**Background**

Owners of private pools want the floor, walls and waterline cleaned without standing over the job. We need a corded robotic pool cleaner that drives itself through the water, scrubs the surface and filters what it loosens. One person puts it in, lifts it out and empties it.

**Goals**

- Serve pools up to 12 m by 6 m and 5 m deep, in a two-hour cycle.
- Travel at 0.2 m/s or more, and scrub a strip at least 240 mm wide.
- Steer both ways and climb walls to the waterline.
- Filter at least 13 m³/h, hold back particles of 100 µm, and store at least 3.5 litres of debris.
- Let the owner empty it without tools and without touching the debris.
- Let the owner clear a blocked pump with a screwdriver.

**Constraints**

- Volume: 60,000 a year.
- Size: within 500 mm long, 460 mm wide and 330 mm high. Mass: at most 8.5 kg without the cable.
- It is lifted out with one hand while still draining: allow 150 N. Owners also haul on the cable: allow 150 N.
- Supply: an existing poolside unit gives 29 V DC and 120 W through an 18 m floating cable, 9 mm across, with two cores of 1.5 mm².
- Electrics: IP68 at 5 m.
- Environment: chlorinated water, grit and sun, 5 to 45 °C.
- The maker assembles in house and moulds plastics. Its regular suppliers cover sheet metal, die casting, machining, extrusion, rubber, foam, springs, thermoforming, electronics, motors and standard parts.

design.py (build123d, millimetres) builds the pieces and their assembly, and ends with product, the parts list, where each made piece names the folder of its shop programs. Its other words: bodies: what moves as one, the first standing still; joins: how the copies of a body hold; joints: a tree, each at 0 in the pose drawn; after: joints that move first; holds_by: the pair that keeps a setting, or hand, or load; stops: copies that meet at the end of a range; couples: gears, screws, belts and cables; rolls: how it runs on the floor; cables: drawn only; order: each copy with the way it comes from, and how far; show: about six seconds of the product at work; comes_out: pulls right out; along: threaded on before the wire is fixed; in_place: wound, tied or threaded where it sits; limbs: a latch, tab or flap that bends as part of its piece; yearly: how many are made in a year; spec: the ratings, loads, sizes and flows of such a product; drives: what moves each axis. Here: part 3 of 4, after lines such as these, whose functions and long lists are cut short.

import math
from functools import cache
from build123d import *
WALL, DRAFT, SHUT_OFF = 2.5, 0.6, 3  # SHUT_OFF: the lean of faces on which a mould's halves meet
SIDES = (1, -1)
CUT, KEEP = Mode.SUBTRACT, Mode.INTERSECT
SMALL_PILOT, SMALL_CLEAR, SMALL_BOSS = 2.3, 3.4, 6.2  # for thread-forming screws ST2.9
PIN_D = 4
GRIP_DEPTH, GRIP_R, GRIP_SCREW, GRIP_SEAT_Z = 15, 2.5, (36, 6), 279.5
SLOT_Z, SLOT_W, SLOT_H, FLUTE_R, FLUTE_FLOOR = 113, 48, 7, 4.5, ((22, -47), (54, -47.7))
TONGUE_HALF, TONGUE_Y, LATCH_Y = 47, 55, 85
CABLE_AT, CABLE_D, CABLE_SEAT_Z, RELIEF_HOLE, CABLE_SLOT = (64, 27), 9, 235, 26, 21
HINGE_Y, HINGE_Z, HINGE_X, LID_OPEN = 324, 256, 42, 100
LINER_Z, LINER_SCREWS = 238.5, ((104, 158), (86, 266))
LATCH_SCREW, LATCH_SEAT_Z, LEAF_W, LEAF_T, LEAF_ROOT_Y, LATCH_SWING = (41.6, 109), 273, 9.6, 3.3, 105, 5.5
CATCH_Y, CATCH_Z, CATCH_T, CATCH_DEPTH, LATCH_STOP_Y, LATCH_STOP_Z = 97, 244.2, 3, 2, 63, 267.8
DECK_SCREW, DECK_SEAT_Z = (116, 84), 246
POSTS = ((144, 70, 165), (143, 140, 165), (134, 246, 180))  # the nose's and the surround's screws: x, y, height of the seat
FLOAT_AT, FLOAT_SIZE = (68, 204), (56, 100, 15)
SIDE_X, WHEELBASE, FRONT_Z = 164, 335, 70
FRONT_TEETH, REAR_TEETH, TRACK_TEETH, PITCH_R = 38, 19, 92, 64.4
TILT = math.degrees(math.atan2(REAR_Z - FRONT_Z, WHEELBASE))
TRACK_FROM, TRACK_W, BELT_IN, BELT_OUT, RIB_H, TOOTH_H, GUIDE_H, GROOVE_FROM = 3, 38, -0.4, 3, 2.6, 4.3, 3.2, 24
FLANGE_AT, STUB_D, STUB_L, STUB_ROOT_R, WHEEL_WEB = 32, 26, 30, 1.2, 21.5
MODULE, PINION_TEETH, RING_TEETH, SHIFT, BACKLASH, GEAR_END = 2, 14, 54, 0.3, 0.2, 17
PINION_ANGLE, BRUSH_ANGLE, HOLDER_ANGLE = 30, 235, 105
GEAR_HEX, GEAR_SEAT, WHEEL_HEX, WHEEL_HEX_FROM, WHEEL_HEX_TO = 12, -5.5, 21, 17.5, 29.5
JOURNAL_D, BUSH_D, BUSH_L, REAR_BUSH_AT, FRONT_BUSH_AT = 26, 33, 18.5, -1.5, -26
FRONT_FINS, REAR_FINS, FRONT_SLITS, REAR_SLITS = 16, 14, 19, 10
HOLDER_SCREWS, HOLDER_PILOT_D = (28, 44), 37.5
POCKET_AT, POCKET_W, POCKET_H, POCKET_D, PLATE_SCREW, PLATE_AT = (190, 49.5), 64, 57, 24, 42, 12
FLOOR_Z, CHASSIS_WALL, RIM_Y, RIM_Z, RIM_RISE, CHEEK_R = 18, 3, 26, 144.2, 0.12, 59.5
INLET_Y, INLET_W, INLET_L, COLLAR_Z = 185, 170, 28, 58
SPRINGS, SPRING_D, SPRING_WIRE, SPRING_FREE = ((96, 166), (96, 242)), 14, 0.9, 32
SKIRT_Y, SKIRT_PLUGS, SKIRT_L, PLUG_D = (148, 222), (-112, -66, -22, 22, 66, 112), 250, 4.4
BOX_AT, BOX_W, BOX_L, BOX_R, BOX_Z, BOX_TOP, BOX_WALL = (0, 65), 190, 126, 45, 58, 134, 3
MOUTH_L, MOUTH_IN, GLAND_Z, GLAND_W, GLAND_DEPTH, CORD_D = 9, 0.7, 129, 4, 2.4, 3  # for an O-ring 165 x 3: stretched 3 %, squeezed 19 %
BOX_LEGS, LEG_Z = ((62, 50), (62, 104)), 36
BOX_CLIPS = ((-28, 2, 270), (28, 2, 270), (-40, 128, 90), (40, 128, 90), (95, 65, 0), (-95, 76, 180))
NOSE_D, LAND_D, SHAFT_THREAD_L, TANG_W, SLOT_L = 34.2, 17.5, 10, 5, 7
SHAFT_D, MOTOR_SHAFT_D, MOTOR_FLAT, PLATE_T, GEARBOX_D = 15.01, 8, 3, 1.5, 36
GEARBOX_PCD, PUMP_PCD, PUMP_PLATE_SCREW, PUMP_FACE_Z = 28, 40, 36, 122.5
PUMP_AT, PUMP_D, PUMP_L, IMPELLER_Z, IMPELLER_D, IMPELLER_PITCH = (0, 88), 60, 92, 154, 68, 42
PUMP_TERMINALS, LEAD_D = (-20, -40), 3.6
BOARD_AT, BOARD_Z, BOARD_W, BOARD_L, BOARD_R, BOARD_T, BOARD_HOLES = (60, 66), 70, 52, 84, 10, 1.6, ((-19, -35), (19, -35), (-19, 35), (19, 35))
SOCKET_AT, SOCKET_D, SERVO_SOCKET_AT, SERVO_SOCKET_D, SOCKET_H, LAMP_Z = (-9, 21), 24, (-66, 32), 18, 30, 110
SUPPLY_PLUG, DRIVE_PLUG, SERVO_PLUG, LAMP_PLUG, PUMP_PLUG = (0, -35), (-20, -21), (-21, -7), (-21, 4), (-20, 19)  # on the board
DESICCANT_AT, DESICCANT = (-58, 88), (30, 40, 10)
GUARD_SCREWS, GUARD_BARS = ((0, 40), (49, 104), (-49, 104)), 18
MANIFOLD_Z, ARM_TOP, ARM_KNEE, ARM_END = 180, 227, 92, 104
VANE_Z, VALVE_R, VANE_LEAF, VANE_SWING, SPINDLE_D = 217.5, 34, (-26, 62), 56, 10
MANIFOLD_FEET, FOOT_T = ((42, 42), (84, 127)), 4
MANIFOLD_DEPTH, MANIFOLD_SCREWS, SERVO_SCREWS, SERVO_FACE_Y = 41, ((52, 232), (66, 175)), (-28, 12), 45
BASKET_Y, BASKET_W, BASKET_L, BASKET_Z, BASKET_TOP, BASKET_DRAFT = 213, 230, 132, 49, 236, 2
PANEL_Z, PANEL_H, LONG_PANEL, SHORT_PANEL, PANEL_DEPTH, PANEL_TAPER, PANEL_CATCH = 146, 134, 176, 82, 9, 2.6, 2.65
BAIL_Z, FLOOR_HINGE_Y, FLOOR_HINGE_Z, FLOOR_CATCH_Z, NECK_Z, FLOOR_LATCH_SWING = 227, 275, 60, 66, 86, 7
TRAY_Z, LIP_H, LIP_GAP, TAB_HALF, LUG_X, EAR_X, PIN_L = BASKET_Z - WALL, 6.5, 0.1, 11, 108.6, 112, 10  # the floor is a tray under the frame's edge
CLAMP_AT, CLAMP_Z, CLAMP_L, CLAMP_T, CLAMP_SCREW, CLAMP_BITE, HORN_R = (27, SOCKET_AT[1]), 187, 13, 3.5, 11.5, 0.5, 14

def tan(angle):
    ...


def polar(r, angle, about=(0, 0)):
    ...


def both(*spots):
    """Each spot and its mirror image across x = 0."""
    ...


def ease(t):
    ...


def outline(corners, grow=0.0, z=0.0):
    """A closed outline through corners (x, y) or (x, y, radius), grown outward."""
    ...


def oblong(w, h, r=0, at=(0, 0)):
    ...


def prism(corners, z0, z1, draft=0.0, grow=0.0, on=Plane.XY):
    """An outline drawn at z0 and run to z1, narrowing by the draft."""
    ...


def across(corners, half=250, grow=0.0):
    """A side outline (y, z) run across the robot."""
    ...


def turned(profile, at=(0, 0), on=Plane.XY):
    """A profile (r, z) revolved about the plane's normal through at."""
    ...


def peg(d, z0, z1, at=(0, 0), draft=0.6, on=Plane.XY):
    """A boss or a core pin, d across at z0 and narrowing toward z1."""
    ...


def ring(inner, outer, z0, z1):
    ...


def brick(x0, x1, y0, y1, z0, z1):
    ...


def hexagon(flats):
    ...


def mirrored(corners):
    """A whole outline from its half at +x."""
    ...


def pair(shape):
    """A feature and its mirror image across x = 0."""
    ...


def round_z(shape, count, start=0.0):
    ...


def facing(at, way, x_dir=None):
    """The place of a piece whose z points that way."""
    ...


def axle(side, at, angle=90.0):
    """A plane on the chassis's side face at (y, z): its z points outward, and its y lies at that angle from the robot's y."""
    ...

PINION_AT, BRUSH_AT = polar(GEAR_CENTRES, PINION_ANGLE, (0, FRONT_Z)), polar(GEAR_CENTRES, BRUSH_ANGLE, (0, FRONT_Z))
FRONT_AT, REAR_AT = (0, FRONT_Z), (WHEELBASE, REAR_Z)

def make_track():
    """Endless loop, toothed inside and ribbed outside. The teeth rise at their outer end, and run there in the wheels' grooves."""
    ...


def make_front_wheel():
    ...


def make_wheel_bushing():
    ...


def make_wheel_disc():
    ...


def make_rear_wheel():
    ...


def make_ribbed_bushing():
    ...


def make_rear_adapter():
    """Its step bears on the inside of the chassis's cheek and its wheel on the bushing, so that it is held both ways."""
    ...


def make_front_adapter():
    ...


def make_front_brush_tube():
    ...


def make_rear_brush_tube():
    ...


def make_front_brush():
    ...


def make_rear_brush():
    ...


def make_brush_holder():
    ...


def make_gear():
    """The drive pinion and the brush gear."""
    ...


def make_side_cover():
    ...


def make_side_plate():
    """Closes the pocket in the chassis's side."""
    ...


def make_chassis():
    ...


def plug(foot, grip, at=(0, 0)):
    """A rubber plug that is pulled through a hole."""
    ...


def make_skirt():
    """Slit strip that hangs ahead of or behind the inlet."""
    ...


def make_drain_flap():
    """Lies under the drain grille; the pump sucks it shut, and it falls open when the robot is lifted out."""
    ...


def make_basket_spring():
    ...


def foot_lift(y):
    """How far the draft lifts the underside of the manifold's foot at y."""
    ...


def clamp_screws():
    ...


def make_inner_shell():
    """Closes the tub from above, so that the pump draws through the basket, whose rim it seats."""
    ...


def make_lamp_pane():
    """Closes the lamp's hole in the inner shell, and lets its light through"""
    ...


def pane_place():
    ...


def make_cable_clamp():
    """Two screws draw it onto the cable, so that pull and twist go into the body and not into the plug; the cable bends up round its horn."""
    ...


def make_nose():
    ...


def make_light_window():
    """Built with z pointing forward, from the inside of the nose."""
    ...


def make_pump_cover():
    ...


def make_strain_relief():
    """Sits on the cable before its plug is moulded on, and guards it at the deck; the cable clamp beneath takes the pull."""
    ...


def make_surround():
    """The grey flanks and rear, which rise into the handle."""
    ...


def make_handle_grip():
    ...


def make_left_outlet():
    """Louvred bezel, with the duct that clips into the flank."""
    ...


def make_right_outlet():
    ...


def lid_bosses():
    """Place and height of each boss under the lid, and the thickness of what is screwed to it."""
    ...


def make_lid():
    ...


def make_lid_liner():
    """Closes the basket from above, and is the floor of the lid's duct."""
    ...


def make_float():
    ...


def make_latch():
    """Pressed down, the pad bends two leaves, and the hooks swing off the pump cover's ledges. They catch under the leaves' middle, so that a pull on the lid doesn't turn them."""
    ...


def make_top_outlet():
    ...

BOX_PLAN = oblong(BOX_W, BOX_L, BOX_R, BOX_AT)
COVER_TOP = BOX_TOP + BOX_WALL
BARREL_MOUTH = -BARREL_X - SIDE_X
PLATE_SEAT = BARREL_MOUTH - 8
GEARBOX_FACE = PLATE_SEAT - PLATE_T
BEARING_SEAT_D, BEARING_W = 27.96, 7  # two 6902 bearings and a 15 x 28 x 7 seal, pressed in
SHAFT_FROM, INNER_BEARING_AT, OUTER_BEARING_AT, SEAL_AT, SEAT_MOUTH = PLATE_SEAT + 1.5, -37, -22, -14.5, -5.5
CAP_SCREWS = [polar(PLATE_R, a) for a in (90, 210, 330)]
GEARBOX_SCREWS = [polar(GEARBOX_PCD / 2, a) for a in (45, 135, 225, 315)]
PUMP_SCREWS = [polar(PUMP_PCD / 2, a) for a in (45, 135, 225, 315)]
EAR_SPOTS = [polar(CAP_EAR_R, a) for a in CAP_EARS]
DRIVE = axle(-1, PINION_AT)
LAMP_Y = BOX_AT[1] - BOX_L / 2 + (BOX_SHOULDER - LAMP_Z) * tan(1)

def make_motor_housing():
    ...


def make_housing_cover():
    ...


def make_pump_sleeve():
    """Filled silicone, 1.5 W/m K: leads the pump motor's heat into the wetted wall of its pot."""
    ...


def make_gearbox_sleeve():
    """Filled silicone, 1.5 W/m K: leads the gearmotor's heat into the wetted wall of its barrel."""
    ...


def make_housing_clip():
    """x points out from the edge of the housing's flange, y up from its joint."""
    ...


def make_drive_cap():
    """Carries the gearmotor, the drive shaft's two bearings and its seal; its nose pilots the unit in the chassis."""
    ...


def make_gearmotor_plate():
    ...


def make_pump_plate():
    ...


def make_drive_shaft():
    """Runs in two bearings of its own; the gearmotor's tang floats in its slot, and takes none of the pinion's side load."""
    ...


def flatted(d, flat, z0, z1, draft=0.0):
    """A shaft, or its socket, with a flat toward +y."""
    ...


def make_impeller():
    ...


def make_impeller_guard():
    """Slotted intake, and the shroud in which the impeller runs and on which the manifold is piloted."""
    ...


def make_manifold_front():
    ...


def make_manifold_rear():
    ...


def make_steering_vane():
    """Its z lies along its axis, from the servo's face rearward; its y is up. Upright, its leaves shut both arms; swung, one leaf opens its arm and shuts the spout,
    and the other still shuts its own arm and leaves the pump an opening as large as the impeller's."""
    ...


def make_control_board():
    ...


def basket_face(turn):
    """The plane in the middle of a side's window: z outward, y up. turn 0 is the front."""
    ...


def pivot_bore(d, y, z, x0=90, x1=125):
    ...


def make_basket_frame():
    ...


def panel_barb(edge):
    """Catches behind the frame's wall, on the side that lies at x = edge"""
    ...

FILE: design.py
def filter_panel(width, columns):
    """The stream presses it outward, so that it has a barb beside each of its fields, on all four sides."""
    pitch = (width - 6) / columns, (PANEL_H - 6) / 2
    with BuildPart() as panel:
        with BuildSketch():
            RectangleRounded(width + 6, PANEL_H + 6, 4)
            with GridLocations(*pitch, columns, 2):
                RectangleRounded(pitch[0] - 3, pitch[1] - 3, 1.5, mode=CUT)
        extrude(amount=2)
        add(prism(oblong(width, PANEL_H, 3), 0, -PANEL_DEPTH, PANEL_TAPER, 0.03) - prism(oblong(width, PANEL_H, 3), 0, -PANEL_DEPTH, -DRAFT, -1.9))
        barbs = [Pos(0, s * pitch[1] / 2) * panel_barb(width / 2) for s in SIDES]
        barbs += [Pos(pitch[0] * (k - (columns - 1) / 2), 0) * Rot(0, 0, 90) * panel_barb(PANEL_H / 2) for k in range(columns)]
        add([b for barb in barbs for b in round_z(barb, 2)])
    return panel.part


def make_long_panel():
    return filter_panel(LONG_PANEL, 4)


def make_short_panel():
    return filter_panel(SHORT_PANEL, 2)


def pleats(width):
    half, folds = width / 2 - 1.9, 2 * round(width / 8)
    fold = [(-half + 1 + (2 * half - 2) * k / folds, -7 * (k % 2)) for k in range(folds + 1)]
    section = [(-half, 0), *fold, (half, 0), (half, -8), (half - 0.6, -8), (half - 0.6, -1), *[(x, z - 1) for x, z in fold[-2:0:-1]], (0.6 - half, -1), (0.6 - half, -8), (-half, -8)]
    with BuildPart() as pack:
        with BuildSketch(Plane.XZ):
            Polygon(*section[::-1], align=None)
        extrude(amount=PANEL_H / 2 - 1.9, both=True)
        add(prism(oblong(width, PANEL_H, 3), 1, -9, 0, -1.9), mode=KEEP)
    return pack.part


def inlet_plan():
    return oblong(INLET_W, INLET_L, 3, (0, INLET_Y - BASKET_Y))


def neck_bore():
    """The neck slips over the chassis's collar, 0.2 clear of it, and closes in to the flap's seat."""
    fit = WALL + 0.2 + (COLLAR_Z - TRAY_Z) * tan(1)
    return prism(inlet_plan(), TRAY_Z, NECK_Z - WALL, 1, fit) + [prism(inlet_plan(), TRAY_Z, TRAY_Z + 2, 38, fit + 1.5), prism(inlet_plan(), NECK_Z - WALL, NECK_Z, 1)]


FLAP_PLUGS = [(x, INLET_Y - BASKET_Y + INLET_L / 2 + 10) for x in (-70, 0, 70)]


def before_basket(z, off):
    """The place (y, z) that lies off the frame's front wall."""
    return -BASKET_L / 2 + (BASKET_TOP - z) * tan(BASKET_DRAFT) - off, z


def latch_eye():
    return brick(-5.5, 5.5, -100, -59, 60.5, FLOOR_CATCH_Z + 0.08)


def floor_tab(off):
    """The floor's latch, and all that lies up to off before the frame."""
    top = FLOOR_CATCH_Z + 8
    return across([before_basket(BASKET_Z - 1, 0.3), before_basket(top, 0.3), before_basket(top, off), before_basket(BASKET_Z - 1, off)], TAB_HALF)


def make_basket_floor():
    """The basket's springs press it up against the frame's edge, and its lip closes round that edge."""
    y, z, inset, lip_top = FLOOR_HINGE_Y - BASKET_Y, FLOOR_HINGE_Z, (BASKET_TOP - BASKET_Z) * tan(BASKET_DRAFT), BASKET_Z + LIP_H
    edge = oblong(BASKET_W - 2 * inset, BASKET_L - 2 * inset, 0.2)
    ear = [(y - 14, BASKET_Z), (y - 2, BASKET_Z), (y + 4.2, z - 2, 4), (y + 4.2, z + 4.2, 4), (y - 4, z + 4.2, 4)]
    with BuildPart() as floor:
        add(prism(edge, TRAY_Z, lip_top, DRAFT, 2.4))
        add(pair(prism(ear, LUG_X + 0.4, EAR_X, on=Plane.YZ) - prism(oblong(2 * LUG_X + 0.8, 300), BASKET_Z, 70, -DRAFT)))
        add([prism(edge, BASKET_Z, lip_top + 1, -BASKET_DRAFT, LIP_GAP), brick(-TAB_HALF - 1.2, TAB_HALF + 1.2, -70, -50, BASKET_Z, 70)], mode=CUT)
        add([prism(inlet_plan(), TRAY_Z, NECK_Z, 1, 2 * WALL + 0.5), floor_tab(2)] + [peg(11.6, TRAY_Z, NECK_Z, at) for at in FLAP_PLUGS])
        add([prism(oblong(1.8, 58, at=(x, 19)), BASKET_Z, BASKET_Z + 8, 1) for x in (-45, 45)] + [prism(oblong(186, 2, at=(0, 48)), BASKET_Z, BASKET_Z + 16, DRAFT)])  # ribs against the pump's suction
        add([neck_bore(), latch_eye()] + pivot_bore(PIN_D + 0.25, y, z, LUG_X), mode=CUT)
        add([peg(PLUG_D + 3, TRAY_Z, NECK_Z - WALL, at, 0.5) + peg(PLUG_D + 0.1, NECK_Z - WALL, NECK_Z, at, 0) for at in FLAP_PLUGS], mode=CUT)
    return floor.part


def make_inlet_flap():
    """Lifted by the stream; it drops and keeps the debris in when the pump stops. It bends behind its panel, which spans the neck under a basket full of water."""
    with BuildPart() as flap:
        with BuildSketch(Plane.XY.offset(NECK_Z)):
            with Locations((0, INLET_Y - BASKET_Y + 4.7)):
                RectangleRounded(INLET_W + 10, INLET_L + 19.4, 5)
        extrude(amount=1)
        add(prism(inlet_plan(), NECK_Z + 1, NECK_Z + 3.5, 10, 3))
        add([Pos(*at, NECK_Z) * Rot(180, 0, 0) * plug(-0.8, WALL) for at in FLAP_PLUGS])
    return flap.part


def make_neck_lip():
    """Moulded onto the floor, inside its neck, and drawn as it lies on the chassis's collar; free, its edge hangs 0.8 lower."""
    foot, top = COLLAR_Z + 1.2, COLLAR_Z + 6
    with BuildPart() as lip:
        add(prism(inlet_plan(), foot, top, 1, WALL + 0.2 - (foot - COLLAR_Z) * tan(1)))
        add(prism(inlet_plan(), COLLAR_Z, foot, -48, 1.1))
        add([prism(inlet_plan(), COLLAR_Z, foot, -45, 0.2), prism(inlet_plan(), foot, top, 0, 1.4)], mode=CUT)
    return lip.part


def make_basket_handle():
    x, reach = BASKET_W / 2 - 3.6, BASKET_L / 2 - 4
    bow = [(x - 4, 0), (x, 0), (x, reach, 6), (-x, reach, 6), (-x, 0), (4 - x, 0), (4 - x, reach - 4, 2), (x - 4, reach - 4, 2)]
    with BuildPart() as handle:
        add([prism(bow, 0, 4, 1), prism(bow, 0, -4, 1)])
        add(prism(mirrored([(x - 30, reach - 16, 20), (x - 2, reach - 8), (x - 2, reach - 3)]), -1.5, 1.5))  # web
        add(pivot_bore(9, 0, 0, x - 7, x + 0.2))
        add(pivot_bore(PIN_D - 0.04, 0, 0), mode=CUT)
    return handle.part


# ---- Bought parts, modelled to their catalogue sizes

def pan_screw(d, length, head, high, point):
    with BuildPart() as screw:
        with BuildSketch(Plane.XZ):
            Polygon((0, high), (head * 0.32, high), (head / 2, high * 0.56), (head / 2, 0), (d / 2, 0), (d / 2, point - length), (d * (0.1 if point > 1 else 0.39), -length), (0, -length), align=None)
        revolve(axis=Axis.Z)
        add(round_z(prism(oblong(head * 0.55, d * 0.2), high, high * 0.5), 4)[:2], mode=CUT)
    return screw.part


def grooved_pin(length):
    """The ridges beside its grooves, 4.3 across, are left off"""
    return turned([(0, 0), (1.6, 0), (PIN_D / 2, 0.4), (PIN_D / 2, length - 0.4), (1.6, length), (0, length)])


def headed_pin():
    """Its head bears at z = 0; the ridges beside its grooves are left off"""
    return turned([(0, 2.3), (1.6, 2.1), (3.5, 0.6), (3.5, 0), (PIN_D / 2, 0), (PIN_D / 2, 0.6 - PIN_L), (1.6, -PIN_L), (0, -PIN_L)])


def lip_seal(shaft, outer, wide):
    r, o = shaft / 2, outer / 2 + 0.1
    return turned([(r - 0.15, 0.4), (r + 1, 0), (o, 0), (o, wide), (o - 1.4, wide), (o - 1.4, 1.6), (r + 1.8, 1.6), (r + 1.4, wide - 0.8), (r - 0.15, wide - 1.6), (r + 0.5, 2)])


def make_long_pleats():
    return pleats(LONG_PANEL)


def make_short_pleats():
    return pleats(SHORT_PANEL)


def make_cover_o_ring():
    path = outline(BOX_PLAN, -MOUTH_IN - GLAND_DEPTH / 2)
    with BuildPart() as cord:
        with BuildSketch(Plane(origin=path @ 0, z_dir=path % 0)):
            Circle(CORD_D / 2)
        sweep(path=path)
    return cord.part


def make_gearmotor():
    with BuildPart() as case:
        add(turned([(4.05, 2.5), (6, 2.5), (6, 0), (GEARBOX_D / 2, 0), (GEARBOX_D / 2, -30), (17.3, -30), (17.3, -88), (16, -89), (6, -89), (6, -92), (0, -92), (0, -10), (4.05, -10)]))
        add([peg(3, 0, -6, at, 0) for at in GEARBOX_SCREWS], mode=CUT)
        add([brick(x - 2, x + 2, -0.3, 0.3, -94, -88) for x in (-12, 12)])  # terminals
    return case.part


def make_gearmotor_output():
    return peg(MOTOR_SHAFT_D, -10, 9.5, draft=0) - [brick(-5, 5, s * TANG_W / 2, s * 5, 2.5, 10) for s in SIDES]


def make_pump_motor():
    r = PUMP_D / 2
    with BuildPart() as case:
        add(turned([(4.05, 4.5), (11, 4.5), (11, 0), (r - 1, 0), (r, -1), (r, 5 - PUMP_L), (r - 2, 3 - PUMP_L), (11, 3 - PUMP_L), (11, -PUMP_L), (0, -PUMP_L), (0, -80), (4.05, -80)]))
        add([peg(3, 0, -7, at, 0) for at in PUMP_SCREWS], mode=CUT)
        add([Rot(0, 0, a) * brick(r - 1, r + 3, -2, 2, -14.3, -13.7) for a in PUMP_TERMINALS])  # terminals
    return case.part


def make_pump_rotor():
    seat = IMPELLER_Z - PUMP_FACE_Z
    with BuildPart() as rotor:
        add([peg(MOTOR_SHAFT_D, -80, seat, draft=0), flatted(MOTOR_SHAFT_D, MOTOR_FLAT, seat, seat + 14)])
        add(peg(4, seat + 14, seat + 4, draft=0), mode=CUT)
    return rotor.part


def make_servo():
    """Its z lies along its shaft, from its face; its x is the robot's -x."""
    with BuildPart() as case:
        with BuildSketch():
            with Locations((8, 0)):
                RectangleRounded(32, 14, 1.5)
        extrude(amount=-28)
        with BuildSketch(Plane.XY.offset(-10)):
            with Locations((8, 0)):
                RectangleRounded(47, 13, 1.5)
            with Locations(*[(-x, 0) for x in SERVO_SCREWS]):
                Circle(SMALL_CLEAR / 2, mode=CUT)
        extrude(amount=2)
        add(peg(5.9, 0, -6, draft=0), mode=CUT)
    return case.part


def make_servo_output():
    return peg(5.8, -6, 0.5, draft=0) + flatted(5.8, 2, 0.5, 7)


def bulkhead_socket(d, thread):
    """Its body is d across; the plug's nut runs on a thread 4 smaller."""
    r = d / 2
    return turned([(0, -9), (thread / 2, -9), (thread / 2, 0), (r, 0), (r, SOCKET_H), (r - 2, SOCKET_H), (r - 2, SOCKET_H + 11), (r - 5, SOCKET_H + 11), (r - 5, SOCKET_H - 1), (0, SOCKET_H - 1)])


def coupling_nut(d):
    """A plug's nose and nut."""
    r = d / 2
    return turned([(0, 0), (r - 5.1, 0), (r - 5.1, 11), (r - 2, 11), (r - 2, 0.4), (r + 0.5, 0.4), (r + 0.5, 12.5), (r - 1, 13.5), (0, 13.5)])


def make_plug():
    """An elbow plug, whose cable leaves toward +x."""
    high = CLAMP_Z - COVER_TOP - SOCKET_H
    with BuildPart() as elbow:
        add([coupling_nut(SOCKET_D), turned([(0, 13), (8, 13), (8, high + 7.5, 4), (0, high + 7.5)]), peg(13, 0, 22, (0, high), 1.5, Plane.YZ)])
        add(peg(CABLE_D, 12, 22, (0, high), 0, Plane.YZ), mode=CUT)
    return elbow.part


def make_servo_plug():
    with BuildPart() as straight:
        add([coupling_nut(SERVO_SOCKET_D), peg(12, 13, 27, draft=8)])
        add(peg(LEAD_D, 22, 27, draft=0), mode=CUT)
    return straight.part


def make_lamp():
    return turned([(0, -14), (4, -14), (4, 0), (5.5, 0), (5.5, 1.5), (3, 1.5), (2, 3.5), (0, 4)])


def panel_nut(d, flats, high):
    return prism(hexagon(flats), 0, -high) - peg(d, 1, -high - 1, draft=0)


def make_desiccant():
    with BuildPart() as bag:
        Box(*DESICCANT, align=(Align.CENTER, Align.CENTER, Align.MIN))
        fillet(bag.edges(), 3)
    return bag.part


# ---- Places

UP, DOWN, AHEAD, BEHIND = (0, 0, 1), (0, 0, -1), (0, -1, 0), (0, 1, 0)
WHEEL_PHASE, REAR_PHASE = TILT + 180 / FRONT_TEETH, TILT + 180
PINION_PHASE, BRUSH_PHASE = (a + (WHEEL_PHASE - a) * RING_TEETH / PINION_TEETH for a in (PINION_ANGLE, BRUSH_ANGLE))
BASKET = Pos(0, BASKET_Y, 0)
PUMP = Pos(*PUMP_AT, PUMP_FACE_Z)
SERVO = facing((0, SERVO_FACE_Y, VANE_Z), BEHIND, (-1, 0, 0))
LAMP = facing((0, LAMP_Y, LAMP_Z), (0, -1, -tan(1)))
TURNING = axle(-1, PINION_AT, PINION_PHASE)
BOARD_TOP = BOARD_Z + BOARD_T


def on_axle(plane, out=0.0, at=(0, 0)):
    return plane.location * Pos(*at, out)


if __name__ == "__main__":
    long_screw, big_screw, small_screw = pan_screw(4.2, 19, 8, 3.5, 3.4), pan_screw(4.2, 16, 8, 3.5, 3.4), pan_screw(2.9, 9.5, 5.5, 2.4, 2.3)
    m3_screw, m4_screw = pan_screw(3, 6, 5.6, 2.4, 0.4), pan_screw(4, 10, 8, 3.1, 0.5)
    track, front_wheel, rear_wheel, wheel_bushing, wheel_disc = make_track(), make_front_wheel(), make_rear_wheel(), make_wheel_bushing(), make_wheel_disc()
    ribbed_bushing, front_adapter, rear_adapter, holder, gear = make_ribbed_bushing(), make_front_adapter(), make_rear_adapter(), make_brush_holder(), make_gear()
    side_cover, side_plate, skirt, spring, clip, foam = make_side_cover(), make_side_plate(), make_skirt(), make_basket_spring(), make_housing_clip(), make_float()
    long_panel, short_panel, long_pleats, short_pleats = make_long_panel(), make_short_panel(), make_long_pleats(), make_short_pleats()
    hinge_pin, basket_pin, here = grooved_pin(14), headed_pin(), Location()
    inner_ring, outer_ring = ring(15, 19.2, 0, BEARING_W), ring(19.6, 28, 0, BEARING_W)
    assembly = Compound(children=[
        here * make_chassis(),  # Chassis-1
        here * make_inner_shell(),  # Inner shell-1
        pane_place() * make_lamp_pane(),  # Lamp pane-1
        here * make_nose(),  # Nose-1
        facing((0, -45, SLOT_Z), AHEAD, (1, 0, 0)) * make_light_window(),  # Light window-1
        here * make_pump_cover(),  # Pump cover-1
        Pos(*CABLE_AT, CABLE_SEAT_Z) * make_strain_relief(),  # Strain relief-1
        here * make_surround(),  # Surround-1
        here * make_handle_grip(),  # Handle grip-1
        here * make_left_outlet(),  # Left outlet-1
        here * make_right_outlet(),  # Right outlet-1
        *[Pos(x, y, z + WALL) * long_screw for x, y, z in both(*POSTS)],  # Body screw
        *[Pos(*at, DECK_SEAT_Z + WALL) * big_screw for at in both(DECK_SCREW)],  # Pump cover screw
        *[facing((*at, GRIP_SEAT_Z), DOWN) * small_screw for at in both(GRIP_SCREW)],  # Grip screw
        here * make_lid(),  # Lid-1
        here * make_lid_liner(),  # Lid liner-1
        here * make_latch(),  # Latch-1
        here * make_top_outlet(),  # Top outlet-1
        *[Pos(*at, LINER_Z + WALL) * foam for at in both(FLOAT_AT)],  # Float
        *[facing((*at, z - thick), DOWN) * small_screw for at, z, thick in lid_bosses()],  # Lid screw
        *[facing((s * (HINGE_X - 7), HINGE_Y, HINGE_Z), (s, 0, 0)) * hinge_pin for s in SIDES],  # Lid pin
        *[on_axle(axle(s, FRONT_AT, TILT)) * track for s in SIDES],  # Track
        *[on_axle(axle(s, FRONT_AT, WHEEL_PHASE)) * front_wheel for s in SIDES],  # Front wheel
        *[on_axle(axle(s, FRONT_AT)) * wheel_bushing for s in SIDES],  # Wheel bushing
        *[on_axle(axle(s, FRONT_AT), STUB_L) * wheel_disc for s in SIDES],  # Wheel disc
        *[on_axle(axle(s, FRONT_AT), STUB_L + WALL) * big_screw for s in SIDES],  # Disc screw
        *[on_axle(axle(s, REAR_AT, REAR_PHASE)) * rear_wheel for s in SIDES],  # Rear wheel
        *[on_axle(axle(s, REAR_AT), WHEEL_HEX_TO + WALL) * big_screw for s in SIDES],  # Rear wheel screw
        *[on_axle(axle(s, REAR_AT, REAR_PHASE)) * rear_adapter for s in SIDES],  # Rear adapter
        Pos(0, *REAR_AT) * Rot(REAR_PHASE - 90, 0, 0) * make_rear_brush_tube(),  # Rear brush tube-1
        on_axle(axle(1, REAR_AT, 180 / REAR_FINS), -SIDE_X) * make_rear_brush(),  # Rear brush-1
        *[on_axle(axle(s, at), out) * ribbed_bushing for at, out in ((BRUSH_AT, FRONT_BUSH_AT), (REAR_AT, REAR_BUSH_AT)) for s in SIDES],  # Ribbed bushing
        *[on_axle(axle(s, BRUSH_AT, BRUSH_PHASE)) * front_adapter for s in SIDES],  # Front adapter
        Pos(0, *BRUSH_AT) * Rot(BRUSH_PHASE - 90, 0, 0) * make_front_brush_tube(),  # Front brush tube-1
        on_axle(axle(1, BRUSH_AT, 180 / FRONT_FINS), -SIDE_X) * make_front_brush(),  # Front brush-1
        *[on_axle(axle(s, BRUSH_AT, HOLDER_ANGLE)) * holder for s in SIDES],  # Brush holder
        *[on_axle(axle(s, BRUSH_AT, HOLDER_ANGLE), 0, (0, y)) * big_screw for s in SIDES for y in HOLDER_SCREWS],  # Holder screw
        on_axle(TURNING) * gear,  # Gear-1
        on_axle(axle(-1, BRUSH_AT, BRUSH_PHASE)) * gear,  # Gear-2
        on_axle(axle(-1, BRUSH_AT), TRACK_FROM + WALL) * big_screw,  # Brush gear screw-1
        *[on_axle(axle(s, FRONT_AT, TILT)) * side_cover for s in SIDES],  # Side cover
        *[on_axle(axle(s, POCKET_AT)) * side_plate for s in SIDES],  # Side plate
        *[on_axle(axle(s, POCKET_AT), PLATE_AT + WALL, at) * big_screw for s in SIDES for at in both((PLATE_SCREW, 0))],  # Side plate screw
        *[Pos(0, y, FLOOR_Z) * Rot(0, 0, turn) * skirt for y, turn in zip(SKIRT_Y, (0, 180))],  # Skirt
        here * make_drain_flap(),  # Drain flap-1
        *[Pos(*at, FLOOR_Z + CHASSIS_WALL) * spring for at in both(*SPRINGS)],  # Basket spring
        here * make_motor_housing(),  # Motor housing-1
        *[facing((*at, LEG_Z - WALL), DOWN) * big_screw for at in both(*BOX_LEGS)],  # Motor unit screw
        here * make_housing_cover(),  # Housing cover-1
        Pos(0, 0, GLAND_Z) * make_cover_o_ring(),  # Cover O-ring-1
        *[Pos(*polar(6, a, (x, y)), BOX_TOP) * Rot(0, 0, a) * Rot(90, 0, 0) * clip for x, y, a in BOX_CLIPS],  # Housing clip
        Pos(*BOARD_AT, BOARD_Z) * make_control_board(),  # Control board-1
        *[Pos(BOARD_AT[0] + x, BOARD_AT[1] + y, BOARD_TOP) * small_screw for x, y in BOARD_HOLES],  # Board screw
        LAMP * make_lamp(),  # Status lamp-1
        LAMP * Pos(0, 0, -BOX_WALL) * panel_nut(8, 11, 3),  # Lamp nut-1
        Pos(*DESICCANT_AT, BOX_Z + BOX_WALL) * make_desiccant(),  # Desiccant bag-1
        Pos(*SOCKET_AT, COVER_TOP) * bulkhead_socket(SOCKET_D, 16),  # Cable socket-1
        Pos(*SOCKET_AT, BOX_TOP) * panel_nut(16, 20, 5),  # Socket nut-1
        Pos(*SOCKET_AT, COVER_TOP + SOCKET_H) * make_plug(),  # Cable plug-1
        here * make_cable_clamp(),  # Cable clamp-1
        *[Pos(*at, CLAMP_Z + CLAMP_T) * long_screw for at in clamp_screws()],  # Clamp screw
        Pos(*SERVO_SOCKET_AT, COVER_TOP) * bulkhead_socket(SERVO_SOCKET_D, 12),  # Servo socket-1
        Pos(*SERVO_SOCKET_AT, BOX_TOP) * panel_nut(12, 15, 5),  # Servo socket nut-1
        Pos(*SERVO_SOCKET_AT, COVER_TOP + SOCKET_H) * make_servo_plug(),  # Servo plug-1
        on_axle(DRIVE) * make_drive_cap(),  # Drive cap-1
        on_axle(DRIVE, PLATE_SEAT + 1.8) * Solid.make_torus(26.25, 1.25),  # Cap O-ring-1
        *[on_axle(DRIVE, BARREL_MOUTH + BOX_WALL, at) * small_screw for at in EAR_SPOTS],  # Cap screw
        on_axle(DRIVE, GEARBOX_FACE) * make_gearmotor(),  # Drive gearmotor-1
        on_axle(TURNING, GEARBOX_FACE) * make_gearmotor_output(),  # Gearmotor output-1
        on_axle(DRIVE, GEARBOX_FACE) * make_gearmotor_plate(),  # Gearmotor plate-1
        *[on_axle(DRIVE, PLATE_SEAT, at) * m3_screw for at in GEARBOX_SCREWS],  # Gearmotor screw, thread lock
        *[on_axle(DRIVE, GEARBOX_FACE, at) * Rot(180, 0, 0) * small_screw for at in CAP_SCREWS],  # Gearmotor plate screw
        on_axle(TURNING) * make_drive_shaft(),  # Drive shaft-1
        on_axle(DRIVE) * make_gearbox_sleeve(),  # Gearbox sleeve-1
        *[on_axle(DRIVE, z) * inner_ring for z in (INNER_BEARING_AT, OUTER_BEARING_AT)],  # Bearing inner ring
        *[on_axle(DRIVE, z) * outer_ring for z in (INNER_BEARING_AT, OUTER_BEARING_AT)],  # Bearing outer ring
        on_axle(DRIVE, SEAL_AT) * lip_seal(15, 28, 7),  # Drive shaft seal-1
        on_axle(TURNING, TRACK_FROM + WALL) * m4_screw,  # Pinion screw, thread lock-1
        PUMP * make_pump_motor(),  # Pump motor-1
        PUMP * make_pump_rotor(),  # Pump rotor-1
        PUMP * make_pump_plate(),  # Pump plate-1
        Pos(*PUMP_AT) * make_pump_sleeve(),  # Pump sleeve-1
        *[PUMP * Pos(*at, PLATE_T) * m3_screw for at in PUMP_SCREWS],  # Pump motor screw, thread lock
        *[PUMP * facing((*at, 0), DOWN) * small_screw for at in both((PUMP_PLATE_SCREW, 0))],  # Pump plate screw
        Pos(*PUMP_AT, COVER_TOP) * lip_seal(MOTOR_SHAFT_D, 18, 6),  # Pump shaft seal-1
        Pos(*PUMP_AT, IMPELLER_Z) * make_impeller(),  # Impeller-1
        Pos(*PUMP_AT, IMPELLER_Z + 17.5) * m4_screw,  # Impeller screw, thread lock-1
        here * make_impeller_guard(),  # Impeller guard-1
        *[Pos(*at, COVER_TOP + WALL) * small_screw for at in GUARD_SCREWS],  # Guard screw
        here * make_manifold_front(),  # Manifold front-1
        here * make_manifold_rear(),  # Manifold rear-1
        *[facing((x, PUMP_AT[1] + WALL, z), BEHIND) * small_screw for x, z in both(*MANIFOLD_SCREWS)],  # Manifold screw
        *[Pos(x, y, MANIFOLD_Z + FOOT_T + 0.4 - foot_lift(y)) * small_screw for x, y in both(*MANIFOLD_FEET)],  # Manifold foot screw
        SERVO * make_servo(),  # Steering servo-1
        SERVO * make_servo_output(),  # Servo output-1
        SERVO * make_steering_vane(),  # Steering vane-1
        *[facing((x, SERVO_FACE_Y - 10, VANE_Z), AHEAD) * small_screw for x in SERVO_SCREWS],  # Servo screw
        BASKET * make_basket_frame(),  # Basket frame-1
        BASKET * make_basket_floor(),  # Basket floor-1
        BASKET * make_inlet_flap(),  # Inlet flap-1
        BASKET * make_neck_lip(),  # Neck lip-1
        Pos(0, BASKET_Y, BAIL_Z) * make_basket_handle(),  # Basket handle-1
        *[facing((s * BASKET_W / 2, BASKET_Y, BAIL_Z), (s, 0, 0)) * basket_pin for s in SIDES],  # Handle pin
        *[facing((s * (EAR_X + 0.2), FLOOR_HINGE_Y, FLOOR_HINGE_Z), (s, 0, 0)) * basket_pin for s in SIDES],  # Floor pin
        *[BASKET * basket_face(turn) * long_panel for turn in (0, 180)],  # Long panel
        *[BASKET * basket_face(turn) * short_panel for turn in (90, 270)],  # Short panel
        *[BASKET * basket_face(turn) * long_pleats for turn in (0, 180)],  # Long filter medium
        *[BASKET * basket_face(turn) * short_pleats for turn in (90, 270)],  # Short filter medium
    ])


def made(name, material, finish, **more):
    return {name: {"folder": name.lower().replace(" ", "_"), "material": material, "finish": finish, **more}}


def stainless(size, *names):
    return {name: {"bought": size, "material": "stainless steel 316", "finish": "stainless steel"} for name in names}


def copies(name, *numbers):
    """The copies of a piece: all up to one number, or those with the numbers given."""
    return [f"{name}-{k}" for k in (range(1, numbers[0] + 1) if len(numbers) == 1 else numbers)]


def put(what, way=None, travel=30):
    return {"put": [what] if isinstance(what, str) else what, **({"from": list(way), "travel": travel} if way else {})}


def each_side(name, travel=45, first=1):
    return [put(f"{name}-{first + k}", (s, 0, 0), travel) for k, s in enumerate(SIDES)]


def tapped(d, pitch, spots, z0, z1):
    return [{"male": False, "d": d, "pitch": pitch, "from": [*at, z0], "to": [*at, z1]} for at in spots]


def male(d, pitch, z0, z1):
    return {**tapped(d, pitch, [(0, 0)], z0, z1)[0], "male": True}


def hinge(name, moves, at, axis, on="frame", **more):
    return {"name": name, "type": "hinge", "on": on, "moves": moves, "at": list(at), "axis": list(axis), **more}


def cable(d, finish, *spots):
    """A cable through these spots, heading at each from the one before to the one after."""
    ways = [(Vector(b) - Vector(a)).normalized() for a, b in zip(spots[:1] + spots[:-1], spots[1:] + spots[-1:])]
    return {"d": d, "finish": finish, "through": [["frame", list(at), list(way)] for at, way in zip(spots, ways)]}


def lead(d, finish, *corners):
    """A lead that runs straight between these corners, and rounds each at 3.6 diameters."""
    spots, r = [Vector(c) for c in corners], 3.6 * d
    ways = [(b - a).normalized() for a, b in zip(spots, spots[1:])]
    through = [(spots[0], ways[0])]
    for p, u, v in zip(spots[1:], ways, ways[1:]):
        half = math.acos(u.dot(v)) / 2
        through += [(p - u * r * math.tan(half), u), (p + (v - u).normalized() * r * (1 / math.cos(half) - 1), (u + v).normalized()), (p + v * r * math.tan(half), v)]
    return {"d": d, "finish": finish, "through": [["frame", list(at), list(way)] for at, way in through + [(spots[-1], ways[-1])]]}


def beside(corners, way):
    """The corners of one of two leads that run side by side."""
    return [(x - way, y + way, z + way) for x, y, z in corners]


def on_board(plug_at, high=0, pin=0):
    return BOARD_AT[0] + plug_at[0], BOARD_AT[1] + plug_at[1] + 2 * pin, BOARD_TOP + high


# The first half metre of the 18 m cable; the rest and the poolside supply are left out
BEND_R = CABLE_AT[0] - CLAMP_AT[0] - CLAMP_L / 2

CABLE_BEND = [(x, CLAMP_AT[1] + (CABLE_AT[1] - CLAMP_AT[1]) * ease(k / 12), z) for k in range(11) for x, z in [polar(BEND_R, 9 * k - 90, (CABLE_AT[0] - BEND_R, CLAMP_Z + BEND_R))]]
FLOATING_CABLE = [(62.5, 27.6, 249), (57.5, 29.5, 262), (46.5, 32, 277), (31, 33, 290), (12, 26, 301), (-8, 11, 304), (-36, -12, 298), (-67, -40, 281), (-115, -76, 253), (-186, -100, 219), (-283, -110, 175), (-390, -95, 130)]
SUPPLY_LOOP = [(77, 46, 115), (74, 94, 116), (50, 90, 116), (42, 32, 114)]
PUMP_LOOP = [(46, 112, 88), (76, 104, 90), (82, 62, 92), (54, 58, 96), (50, 104, 100), (72, 98, 104), (70, 62, 108)]
SERVO_LOOP = [(-10, 48, 108), (-44, 60, 110), (-42, 108, 108), (-72, 104, 108), (-78, 62, 112)]
LEAD_COLOURS = ("red plastic", "black plastic")
WHITE, GREY, DARK, BLACK = "#f1f1ee plastic", "#565b60 plastic", "#33383d plastic", "#17181a plastic"
BLUE, BRUSH_BLUE = "#4f9cf0 plastic", "#1f55dc plastic"
LEFT, RIGHT = (1, 0, 0), (-1, 0, 0)
GEARMOTOR = "geared DC motor 24 V 25 W, 36 mm, 27:1, 130 rpm, 1.5 N m, 8 mm shaft with two flats, suppressed"
PUMP_MOTOR = "DC motor 24 V 60 W, 60 x 92, 2800 rpm, 0.2 N m, stainless shaft, ball bearings, suppressed"
STEERING_SERVO = "waterproof mini servo IP68 5 V, 0.5 N m, with potentiometer"
CONNECTOR = "two-pole keyed screw-lock connector IP68 10 A"
SERVO_CONNECTOR = "three-pole keyed screw-lock connector IP68 3 A"
FILTER = "pleated polyester filter medium 50 micron"
OPEN_LID = {"latch": LATCH_SWING, "lid": LID_OPEN}

product = {
    "name": "Tracked robotic pool cleaner, underwater",
    "yearly": 60000,
    "pieces": {
        **made("Chassis", "ASA", DARK), **made("Inner shell", "ASA", DARK), **made("Nose", "ASA", WHITE), **made("Light window", "PC", "#10143a plastic"), **made("Pump cover", "ASA", WHITE),
        **made("Strain relief", "rubber EPDM", "black rubber"), **made("Surround", "ASA", GREY), **made("Handle grip", "ASA", DARK),
        **made("Left outlet", "ASA", BLUE), **made("Right outlet", "ASA", BLUE), **made("Lid", "ASA", WHITE), **made("Lid liner", "ASA", WHITE),
        **made("Latch", "acetal (POM)", BLUE), **made("Top outlet", "ASA", BLUE), **made("Float", "foam", "white foam"),
        **made("Track", "TPU", BLUE), **made("Front wheel", "acetal (POM)", GREY), **made("Wheel bushing", "HDPE", WHITE), **made("Wheel disc", "ASA", GREY),
        **made("Rear wheel", "acetal (POM)", GREY), **made("Rear adapter", "PP-GF30", DARK), **made("Rear brush tube", "PVC", DARK), **made("Rear brush", "TPE", BRUSH_BLUE),
        **made("Ribbed bushing", "acetal (POM)", WHITE), **made("Front adapter", "PP-GF30", GREY), **made("Front brush tube", "PVC", DARK), **made("Front brush", "TPE", BRUSH_BLUE),
        **made("Brush holder", "ASA", GREY), **made("Gear", "acetal (POM)", WHITE), **made("Side cover", "ASA", "#6a6f74 plastic"), **made("Side plate", "ASA", DARK),
        **made("Skirt", "rubber EPDM", "black rubber"), **made("Drain flap", "rubber EPDM", "black rubber"), **made("Basket spring", "stainless steel 304", "stainless steel"),
        **made("Motor housing", "PP-GF30", BLACK), **made("Housing cover", "PP-GF30", BLACK), **made("Housing clip", "acetal (POM)", WHITE), **made("Drive cap", "PP-GF30", BLACK),
        **made("Control board", "FR4", "green"), **made("Gearmotor plate", "galvanised steel DX51D", "zinc steel"), **made("Pump plate", "stainless steel 304", "stainless steel"),
        **made("Drive shaft", "stainless steel 316", "stainless steel", threads=tapped(4, 0.7, [(0, 0)], TRACK_FROM, TRACK_FROM - SHAFT_THREAD_L)),
        **made("Pump sleeve", "silicone", "grey rubber"), **made("Gearbox sleeve", "silicone", "grey rubber"), **made("Cable clamp", "PP-GF30", BLACK), **made("Lamp pane", "PC", "clear"),
        **made("Impeller", "PA6-GF30", BLACK), **made("Impeller guard", "PP", BLACK), **made("Manifold front", "ABS", BLACK), **made("Manifold rear", "ABS", BLACK),
        **made("Steering vane", "acetal (POM)", WHITE), **made("Basket frame", "PP", WHITE), **made("Basket floor", "PP", WHITE), **made("Inlet flap", "rubber EPDM", "black rubber"), **made("Neck lip", "TPE", "black rubber"),
        **made("Basket handle", "PP", WHITE), **made("Long panel", "ABS", BLACK), **made("Short panel", "ABS", BLACK),
        **stainless("TAPPING 4.2x19", "Body screw", "Clamp screw"),
        **stainless("TAPPING 4.2x16", "Pump cover screw", "Disc screw", "Rear wheel screw", "Holder screw", "Brush gear screw", "Side plate screw", "Motor unit screw"),
        **stainless("TAPPING 2.9x9.5", "Grip screw", "Lid screw", "Board screw", "Cap screw", "Gearmotor plate screw", "Pump plate screw", "Guard screw", "Manifold screw",
                    "Manifold foot screw", "Servo screw"),
        **stainless("ISO7045 M3x6", "Gearmotor screw, thread lock", "Pump motor screw, thread lock"),
        **stainless("ISO7045 M4x10", "Pinion screw, thread lock", "Impeller screw, thread lock"),
        **stainless("grooved pin ISO 8742 4 x 14, centre grooves", "Lid pin"), **stainless("grooved pin with round head ISO 8746 4 x 10", "Handle pin", "Floor pin"),
        "Bearing inner ring": {"bought": "BEARING 6902"},
        "Bearing outer ring": {"bought": "BEARING 6902"},
        "Cap O-ring": {"bought": "ORING 50x2.5", "material": "rubber EPDM"},
        "Cover O-ring": {"bought": "O-ring 165 x 3, EPDM", "material": "rubber EPDM", "finish": "black rubber"},
        "Drive shaft seal": {"bought": "twin-lip shaft seal 15 x 28 x 7, FKM", "material": "rubber FKM", "finish": "black rubber"},
        "Pump shaft seal": {"bought": "twin-lip shaft seal 8 x 18 x 6, FKM", "material": "rubber FKM", "finish": "black rubber"},
        "Drive gearmotor": {"bought": GEARMOTOR, "finish": "zinc steel", "grams": 440, "threads": tapped(3, 0.5, GEARBOX_SCREWS, 0, -6)},
        "Gearmotor output": {"bought": GEARMOTOR, "finish": "stainless steel", "grams": 10},
        "Pump motor": {"bought": PUMP_MOTOR, "finish": "zinc steel", "grams": 1050, "threads": tapped(3, 0.5, PUMP_SCREWS, 0, -7)},
        "Pump rotor": {"bought": PUMP_MOTOR, "finish": "stainless steel", "grams": 49, "threads": tapped(4, 0.7, [(0, 0)], IMPELLER_Z - PUMP_FACE_Z + 14, IMPELLER_Z - PUMP_FACE_Z + 4)},
        "Steering servo": {"bought": STEERING_SERVO, "finish": WHITE, "grams": 30},
        "Servo output": {"bought": STEERING_SERVO, "finish": "stainless steel", "grams": 3},
        "Cable socket": {"bought": CONNECTOR + ", bulkhead socket with face seal", "material": "PA6", "finish": BLACK, "grams": 18,
                         "threads": [male(16, 1.5, 0, -9), male(20, 1.5, SOCKET_H, SOCKET_H + 11)]},
        "Socket nut": {"bought": "panel nut M16 x 1.5", "material": "PA6", "finish": BLACK, "threads": tapped(16, 1.5, [(0, 0)], 0, -5)},
        "Cable plug": {"bought": CONNECTOR + ", elbow plug moulded on the floating cable", "material": "PA6", "finish": BLACK, "grams": 20,
                       "threads": tapped(20, 1.5, [(0, 0)], 0.4, 11)},
        "Servo socket": {"bought": SERVO_CONNECTOR + ", bulkhead socket with face seal", "material": "PA6", "finish": BLACK, "grams": 10,
                         "threads": [male(12, 1, 0, -9), male(14, 1, SOCKET_H, SOCKET_H + 11)]},
        "Servo socket nut": {"bought": "panel nut M12 x 1", "material": "PA6", "finish": BLACK, "threads": tapped(12, 1, [(0, 0)], 0, -5)},
        "Servo plug": {"bought": SERVO_CONNECTOR + ", plug moulded on the servo's lead", "material": "PA6", "finish": BLACK, "grams": 5, "threads": tapped(14, 1, [(0, 0)], 0.4, 11)},
        "Status lamp": {"bought": "sealed panel LED 8 mm, blue, 3 V 15 mA, IP68", "material": "PC", "finish": "blue plastic", "grams": 2, "threads": [male(8, 0.75, 0, -14)]},
        "Lamp nut": {"bought": "panel nut M8 x 0.75", "material": "PA6", "finish": BLACK, "threads": tapped(8, 0.75, [(0, 0)], 0, -3)},
        "Desiccant bag": {"bought": "silica gel bag 10 g", "material": "fabric", "finish": "#c9a46a fabric", "grams": 10},
        "Long filter medium": {"bought": FILTER + ", 172 x 130", "material": "fabric", "finish": "white fabric", "grams": 14},
        "Short filter medium": {"bought": FILTER + ", 78 x 130", "material": "fabric", "finish": "white fabric", "grams": 7},
    },
    "bodies": {
        "frame": ["Chassis-1"],
        "drive shaft": ["Gearmotor output-1", "Drive shaft-1", *copies("Bearing inner ring", 2), "Gear-1", "Pinion screw, thread lock-1"],
        "left wheel": ["Front wheel-1"],
        "right wheel": ["Front wheel-2"],
        "rear roller": ["Rear brush tube-1", "Rear brush-1", *copies("Rear adapter", 2), *copies("Rear wheel", 2), *copies("Rear wheel screw", 2)],
        "front roller": ["Front brush tube-1", "Front brush-1", *copies("Front adapter", 2), "Gear-2", "Brush gear screw-1"],
        "impeller": ["Pump rotor-1", "Impeller-1", "Impeller screw, thread lock-1"],
        "vane": ["Servo output-1", "Steering vane-1"],
        "lid": ["Lid-1", "Lid liner-1", "Latch-1", "Top outlet-1", *copies("Float", 2), *copies("Lid screw", 8)],
        "basket": ["Basket frame-1", *copies("Long panel", 2), *copies("Short panel", 2), *copies("Long filter medium", 2), *copies("Short filter medium", 2), *copies("Floor pin", 2)],
        "basket floor": ["Basket floor-1", "Inlet flap-1", "Neck lip-1"],
        "basket handle": ["Basket handle-1", *copies("Handle pin", 2)],
    },
    "joins": [
        *[[c, "Chassis-1", "snap"] for c in (*copies("Side cover", 2), *copies("Skirt", 2), "Drain flap-1")],
        *[[c, "Chassis-1", "press"] for c in (*copies("Ribbed bushing", 3, 4), *copies("Basket spring", 4))],
        *[[f"Ribbed bushing-{k}", f"Brush holder-{k}", "press"] for k in (1, 2)],
        *[[c, f"{end} brush tube-1", "press"] for end in ("Front", "Rear") for c in (f"{end} brush-1", *copies(f"{end} adapter", 2))],
        *[[c, "Housing cover-1", "snap"] for c in copies("Housing clip", 6)],
        ["Pump shaft seal-1", "Housing cover-1", "press"], ["Gearbox sleeve-1", "Drive gearmotor-1", "press"],
        *[[c, "Drive cap-1", "press"] for c in (*copies("Bearing outer ring", 2), "Drive shaft seal-1")],
        *[[c, "Drive shaft-1", "press"] for c in copies("Bearing inner ring", 2)],
        *[[c, "Motor housing-1", "press"] for c in ("Desiccant bag-1", "Pump sleeve-1")],
        ["Light window-1", "Nose-1", "glue"], ["Lamp pane-1", "Inner shell-1", "glue"], ["Strain relief-1", "Pump cover-1", "snap"],
        *[[c, "Surround-1", "snap"] for c in ("Left outlet-1", "Right outlet-1")],
        *[[c, "Surround-1", "press"] for c in copies("Lid pin", 2)],
        *[[c, "Lid liner-1", "press"] for c in copies("Float", 2)],
        *[[f"{size} panel-{k}", "Basket frame-1", "snap"] for size in ("Long", "Short") for k in (1, 2)],
        *[[f"{size} filter medium-{k}", f"{size} panel-{k}", "glue"] for size in ("Long", "Short") for k in (1, 2)],
        ["Inlet flap-1", "Basket floor-1", "snap"], ["Neck lip-1", "Basket floor-1", "weld"], *[[c, "Basket frame-1", "press"] for c in copies("Floor pin", 2)],
        *[[c, "Basket handle-1", "press"] for c in copies("Handle pin", 2)],
    ],
    "joints": [
        hinge("drive", "drive shaft", (-SIDE_X, *PINION_AT), LEFT),
        hinge("right wheel", "right wheel", (-SIDE_X - 16, *FRONT_AT), LEFT),
        hinge("rear axle", "rear roller", (0, *REAR_AT), LEFT),
        hinge("left wheel", "left wheel", (SIDE_X + 16, *FRONT_AT), LEFT),
        hinge("front brush", "front roller", (0, *BRUSH_AT), LEFT),
        hinge("pump", "impeller", (*PUMP_AT, IMPELLER_Z), UP),
        hinge("steering", "vane", (0, PUMP_AT[1], VANE_Z), BEHIND, range=[-VANE_SWING, VANE_SWING]),
        hinge("lid", "lid", (0, HINGE_Y, HINGE_Z), RIGHT, range=[0, LID_OPEN], after={"latch": LATCH_SWING}, holds_by="hand"),
        {"name": "basket", "type": "slide", "on": "frame", "moves": "basket", "at": [0, BASKET_Y, BASKET_Z], "axis": list(UP), "range": [0, 230], "after": OPEN_LID, "comes_out": True, "holds_by": "hand"},
        hinge("basket handle", "basket handle", (0, BASKET_Y, BAIL_Z), LEFT, "basket", range=[0, 180], after=OPEN_LID, holds_by="hand"),
        # The floor is opened over a bin, with the basket lifted right out.
        hinge("basket floor", "basket floor", (0, FLOOR_HINGE_Y, FLOOR_HINGE_Z), LEFT, "basket", range=[0, 185], after={**OPEN_LID, "basket": 600, "floor latch": FLOOR_LATCH_SWING},
              holds_by=["Basket floor-1", "Basket frame-1"]),
    ],
    "limbs": [
        {"name": "latch", "of": "Latch-1", "box": [[-50, TONGUE_Y - 5, CATCH_Z - 8], [50, LEAF_ROOT_Y, 290]], "at": [0, LEAF_ROOT_Y, LATCH_SEAT_Z - LEAF_T / 2], "axis": list(LEFT), "range": [0, LATCH_SWING]},
        {"name": "floor latch", "of": "Basket floor-1", "box": [[-12, -66, BASKET_Z + 1], [12, -59.6, 76]], "at": [0, BASKET_Y - 60.7, BASKET_Z + 1], "axis": list(LEFT), "range": [0, FLOOR_LATCH_SWING]},
    ],
    "stops": [
        {"joint": "lid", "at": LID_OPEN, "between": ["Lid-1", "Surround-1"]},
    ],
    "couples": [
        {"follows": "right wheel", "drive": "drive", "ratio": PINION_TEETH / RING_TEETH, "between": ["Front wheel-2", "Gear-1"]},
        {"follows": "front brush", "drive": "right wheel", "ratio": RING_TEETH / PINION_TEETH, "between": ["Gear-2", "Front wheel-2"]},
        {"follows": "rear axle", "drive": "right wheel", "between": ["Rear wheel-2", "Front wheel-2"], "belt": "Track-2"},
        {"follows": "left wheel", "drive": "rear axle", "between": ["Front wheel-1", "Rear wheel-1"], "belt": "Track-1"},
    ],
    "rolls": {"along": list(AHEAD), "wheels": [["rear axle", "Rear brush-1"]], "driven_by": "rear axle"},
    "drives": [
        {"joint": "drive", "by": ["Drive gearmotor-1", "Gearmotor output-1"], "rated": 1.5, "peak": 2.1, "speed": 780},
        {"joint": "pump", "by": ["Pump motor-1", "Pump rotor-1"], "rated": 0.2, "peak": 0.4, "speed": 16800},
        {"joint": "steering", "by": ["Steering servo-1", "Servo output-1"], "rated": 0.2, "peak": 0.5, "speed": 300},
    ],
    # Rails: 29 V, 4.1 A from the poolside supply, through the floating cable, its clamp, plug, socket and fuse F1; on the board 5 V, 1 A (U1) and 3.3 V, 20 mA (U2).
    # Pump motor: switch Q1 on 29 V, pulsed to 24 V, 2.7 A from the rail, with shunt R1, at J2. Drive gearmotor: bridge U3 on 29 V, 1.3 A from the rail, limited to 2.2 A, at J3;
    # its shunt R5 tells the controller of a jam, in which it cuts the pump to 1.8 A. Steering servo: 5 V and a pulse from U4, at J4, through its own socket and plug;
    # its shunt R6 shows whether its current jumps when the vane is swung, without which the controller keeps the pump off. Status lamp: Q2 on 5 V, at J5.
    # J1 to J5 differ in series or pin count, so that no two leads can be swapped.
    # On the board: gyro and tilt sensor U5, and thermistor RT1, which stops the motors when the box runs hot. The supply's button stops all.
    # Each lead to the housing's cover has a loop, so that it is plugged with the cover held beside the housing.
    "cables": [
        cable(CABLE_D, "#3f8fe0 plastic", *[(x, CLAMP_AT[1], CLAMP_Z) for x in (SOCKET_AT[0] + 12, SOCKET_AT[0] + 22, CLAMP_AT[0] - 4, CLAMP_AT[0] + 1.5)], *CABLE_BEND,
              *[(*CABLE_AT, CABLE_SEAT_Z + z) for z in (-7, 3)], *FLOATING_CABLE),
        *[lead(2.6, colour, *[(x - 2.5 * way, y, z) for x, y, z in (on_board(SUPPLY_PLUG), on_board(SUPPLY_PLUG, 28))], *beside(SUPPLY_LOOP, way),
               *[(SOCKET_AT[0], SOCKET_AT[1] + 2 * way, COVER_TOP - z) for z in (23, 9)]) for colour, way in zip(LEAD_COLOURS, SIDES)],
        *[lead(2.2, colour, on_board(PUMP_PLUG, 0, way), on_board(PUMP_PLUG, 17 - way, way), *beside(PUMP_LOOP, -way), *[(*polar(r, a, PUMP_AT), PUMP_FACE_Z - 14) for r in (47, 33)])
          for colour, way, a in zip(LEAD_COLOURS, SIDES, PUMP_TERMINALS)],
        *[lead(2, colour, on_board(DRIVE_PLUG, 0, 0.6 * way), on_board(DRIVE_PLUG, PINION_AT[1] - BOARD_TOP, 0.6 * way), (-6, PINION_AT[0] + 11 * way, PINION_AT[1]), (94 - SIDE_X - GEARBOX_FACE, PINION_AT[0] + 12 * way, PINION_AT[1]))
          for colour, way in zip(LEAD_COLOURS, SIDES)],
        lead(3, "black rubber", on_board(SERVO_PLUG), on_board(SERVO_PLUG, 26), *SERVO_LOOP, *[(*SERVO_SOCKET_AT, COVER_TOP - z) for z in (23, 9)]),
        lead(LEAD_D, "black rubber", (*SERVO_SOCKET_AT, COVER_TOP + SOCKET_H + 22), (*SERVO_SOCKET_AT, VANE_Z), (-40, SERVO_FACE_Y - 21, VANE_Z), (-24, SERVO_FACE_Y - 21, VANE_Z)),
        *[cable(1.3, colour, on_board(LAMP_PLUG, 0, -0.6 * way), on_board(LAMP_PLUG, 20, -0.6 * way), (32, 54 - way, 116), (16, 41 - way, 119), (3 + way, 29, LAMP_Z - 3), (way, LAMP_Y + 14, LAMP_Z))
          for colour, way in zip(LEAD_COLOURS, SIDES)],
    ],
    "order": [
        put("Chassis-1"), put(copies("Skirt", 2), DOWN), put("Drain flap-1", DOWN, 70), put(copies("Basket spring", 4), UP, 170),
        {"group": "front brush", "steps": [
            put("Front brush tube-1"), put("Front brush-1", LEFT, 275), *each_side("Front adapter"),
            *[step for k, s in enumerate(SIDES, 1) for step in (put(f"Brush holder-{k}", (s, 0, 0), 45), put(f"Ribbed bushing-{k}", (s, 0, 0), 45))]]},
        put("@front brush", DOWN, 90), put(copies("Holder screw", 1, 2), LEFT, 50), put(copies("Holder screw", 3, 4), RIGHT, 50), put("Gear-2", RIGHT, 45), put("Brush gear screw-1", RIGHT, 45),
        {"group": "rear brush", "steps": [put("Rear brush tube-1"), put("Rear brush-1", LEFT, 300), *each_side("Rear adapter")]},
        put("@rear brush", (0, *polar(1, -55)), 80), *each_side("Ribbed bushing", first=3), *each_side("Rear wheel"), *each_side("Rear wheel screw"),
        *each_side("Wheel bushing"), *each_side("Front wheel"), *each_side("Wheel disc"), *each_side("Disc screw"),
        *each_side("Side plate"), put(copies("Side plate screw", 1, 2), LEFT, 45), put(copies("Side plate screw", 3, 4), RIGHT, 45),
        {"put": copies("Track", 2), "in_place": "wound"}, *each_side("Side cover", 55),
        {"group": "motor unit", "steps": [
            {"group": "drive", "steps": [
                put(["Drive gearmotor-1", "Gearmotor output-1"]), put("Gearmotor plate-1", RIGHT), put(copies("Gearmotor screw, thread lock", 4), RIGHT),
                {"group": "cap", "steps": [
                    {"group": "shaft", "steps": [put("Drive shaft-1"), *[put([f"Bearing inner ring-{k}", f"Bearing outer ring-{k}"], way) for k, way in ((1, LEFT), (2, RIGHT))]]},
                    put("Drive cap-1"), put("@shaft", RIGHT, 50), put("Drive shaft seal-1", RIGHT), put("Cap O-ring-1", LEFT)]},
                put("@cap", RIGHT, 60), put(copies("Gearmotor plate screw", 3), LEFT, 110), put("Gearbox sleeve-1", LEFT, 100)]},
            {"group": "cover", "steps": [
                put("Housing cover-1"), put(["Pump shaft seal-1", "Cable socket-1", "Servo socket-1"], UP), put(["Socket nut-1", "Servo socket nut-1"], DOWN), put("Cover O-ring-1", DOWN),
                {"group": "pump", "steps": [put(["Pump motor-1", "Pump rotor-1"]), put("Pump plate-1", UP, 55), put(copies("Pump motor screw, thread lock", 4), UP, 55)]},
                put("@pump", DOWN, 60), put(copies("Pump plate screw", 2), DOWN, 110)]},
            put("Motor housing-1"), put("Status lamp-1", AHEAD), put("Lamp nut-1", (0, 1, tan(1)), 15), put(["Control board-1", "Desiccant bag-1"], UP, 80), put(copies("Board screw", 4), UP, 80),
            put("Pump sleeve-1", UP, 110), put("@drive", RIGHT, 120), put(copies("Cap screw", 2), RIGHT, 50), put("@cover", UP, 115),
            *[put(f"Housing clip-{k}", (*polar(1, a), 0), 15) for k, (x, y, a) in enumerate(BOX_CLIPS, 1)],
            put("Impeller-1", UP), put("Impeller screw, thread lock-1", UP), put("Impeller guard-1", UP, 50), put(copies("Guard screw", 3), UP, 60),
            put("Gear-1", RIGHT, 45), put("Pinion screw, thread lock-1", RIGHT, 45)]},
        {"put": ["@motor unit"], "path": [[20.4, 0, 0], [0, 0, 170]]}, put(copies("Motor unit screw", 4), DOWN, 45),
        put("Inner shell-1", UP, 100), put("Lamp pane-1", (0, -4, 3), 20), put("Cable plug-1", UP, 40), put("Cable clamp-1", UP), put(copies("Clamp screw", 2), UP, 40),
        {"group": "nose", "steps": [put("Nose-1"), put("Light window-1", BEHIND)]}, put("@nose", UP, 170), put(copies("Body screw", 1, 2), UP, 120),
        {"group": "surround", "steps": [put("Surround-1"), put("Handle grip-1", DOWN, 180), put(copies("Grip screw", 2), DOWN, 180)]},
        put("@surround", UP, 175), put(copies("Body screw", 3, 4, 5, 6), UP, 140), put("Left outlet-1", LEFT, 110), put("Right outlet-1", RIGHT, 110),
        # To clear the impeller, the owner takes off the pump cover and lifts out the manifold.
        {"group": "manifold", "steps": [
            put("Manifold front-1"), put("Steering vane-1", BEHIND, 70), put("Manifold rear-1", BEHIND, 55), put(copies("Manifold screw", 4), BEHIND, 55),
            put(["Steering servo-1", "Servo output-1"], AHEAD), put(copies("Servo screw", 2), AHEAD, 40)]},
        {"put": ["@manifold"], "path": [[0, 0, 6], [0, 2, 0], [0, 0, 58], [0, 40, 0], [0, 0, 80]]}, put(copies("Manifold foot screw", 4), UP, 110), {"put": ["Servo plug-1"], "path": [[0, 0, 76], [0, 80, 0], [0, 0, 80]]},
        {"put": ["Pump cover-1"], "path": [[0, 0, 8], [0, 100, 100]]}, put("Strain relief-1", UP, 15), put(copies("Pump cover screw", 2), UP, 60),
        {"group": "basket", "steps": [
            put("Basket frame-1"), put("Basket handle-1", UP), *each_side("Handle pin", 20),
            {"group": "floor", "steps": [put("Basket floor-1"), put("Neck lip-1", DOWN, 40), put("Inlet flap-1", UP)]}, put("@floor", DOWN, 50), *each_side("Floor pin", 25),
            *[step for size, turns in (("Long", (0, 180)), ("Short", (90, 270))) for k, turn in enumerate(turns, 1) for out in [(*polar(1, turn - 90), -tan(BASKET_DRAFT))] for step in (
                {"group": f"{size} panel {k}", "steps": [put(f"{size} panel-{k}"), put(f"{size} filter medium-{k}", [-v for v in out], 20)]}, put(f"@{size} panel {k}", out, 25))]]},
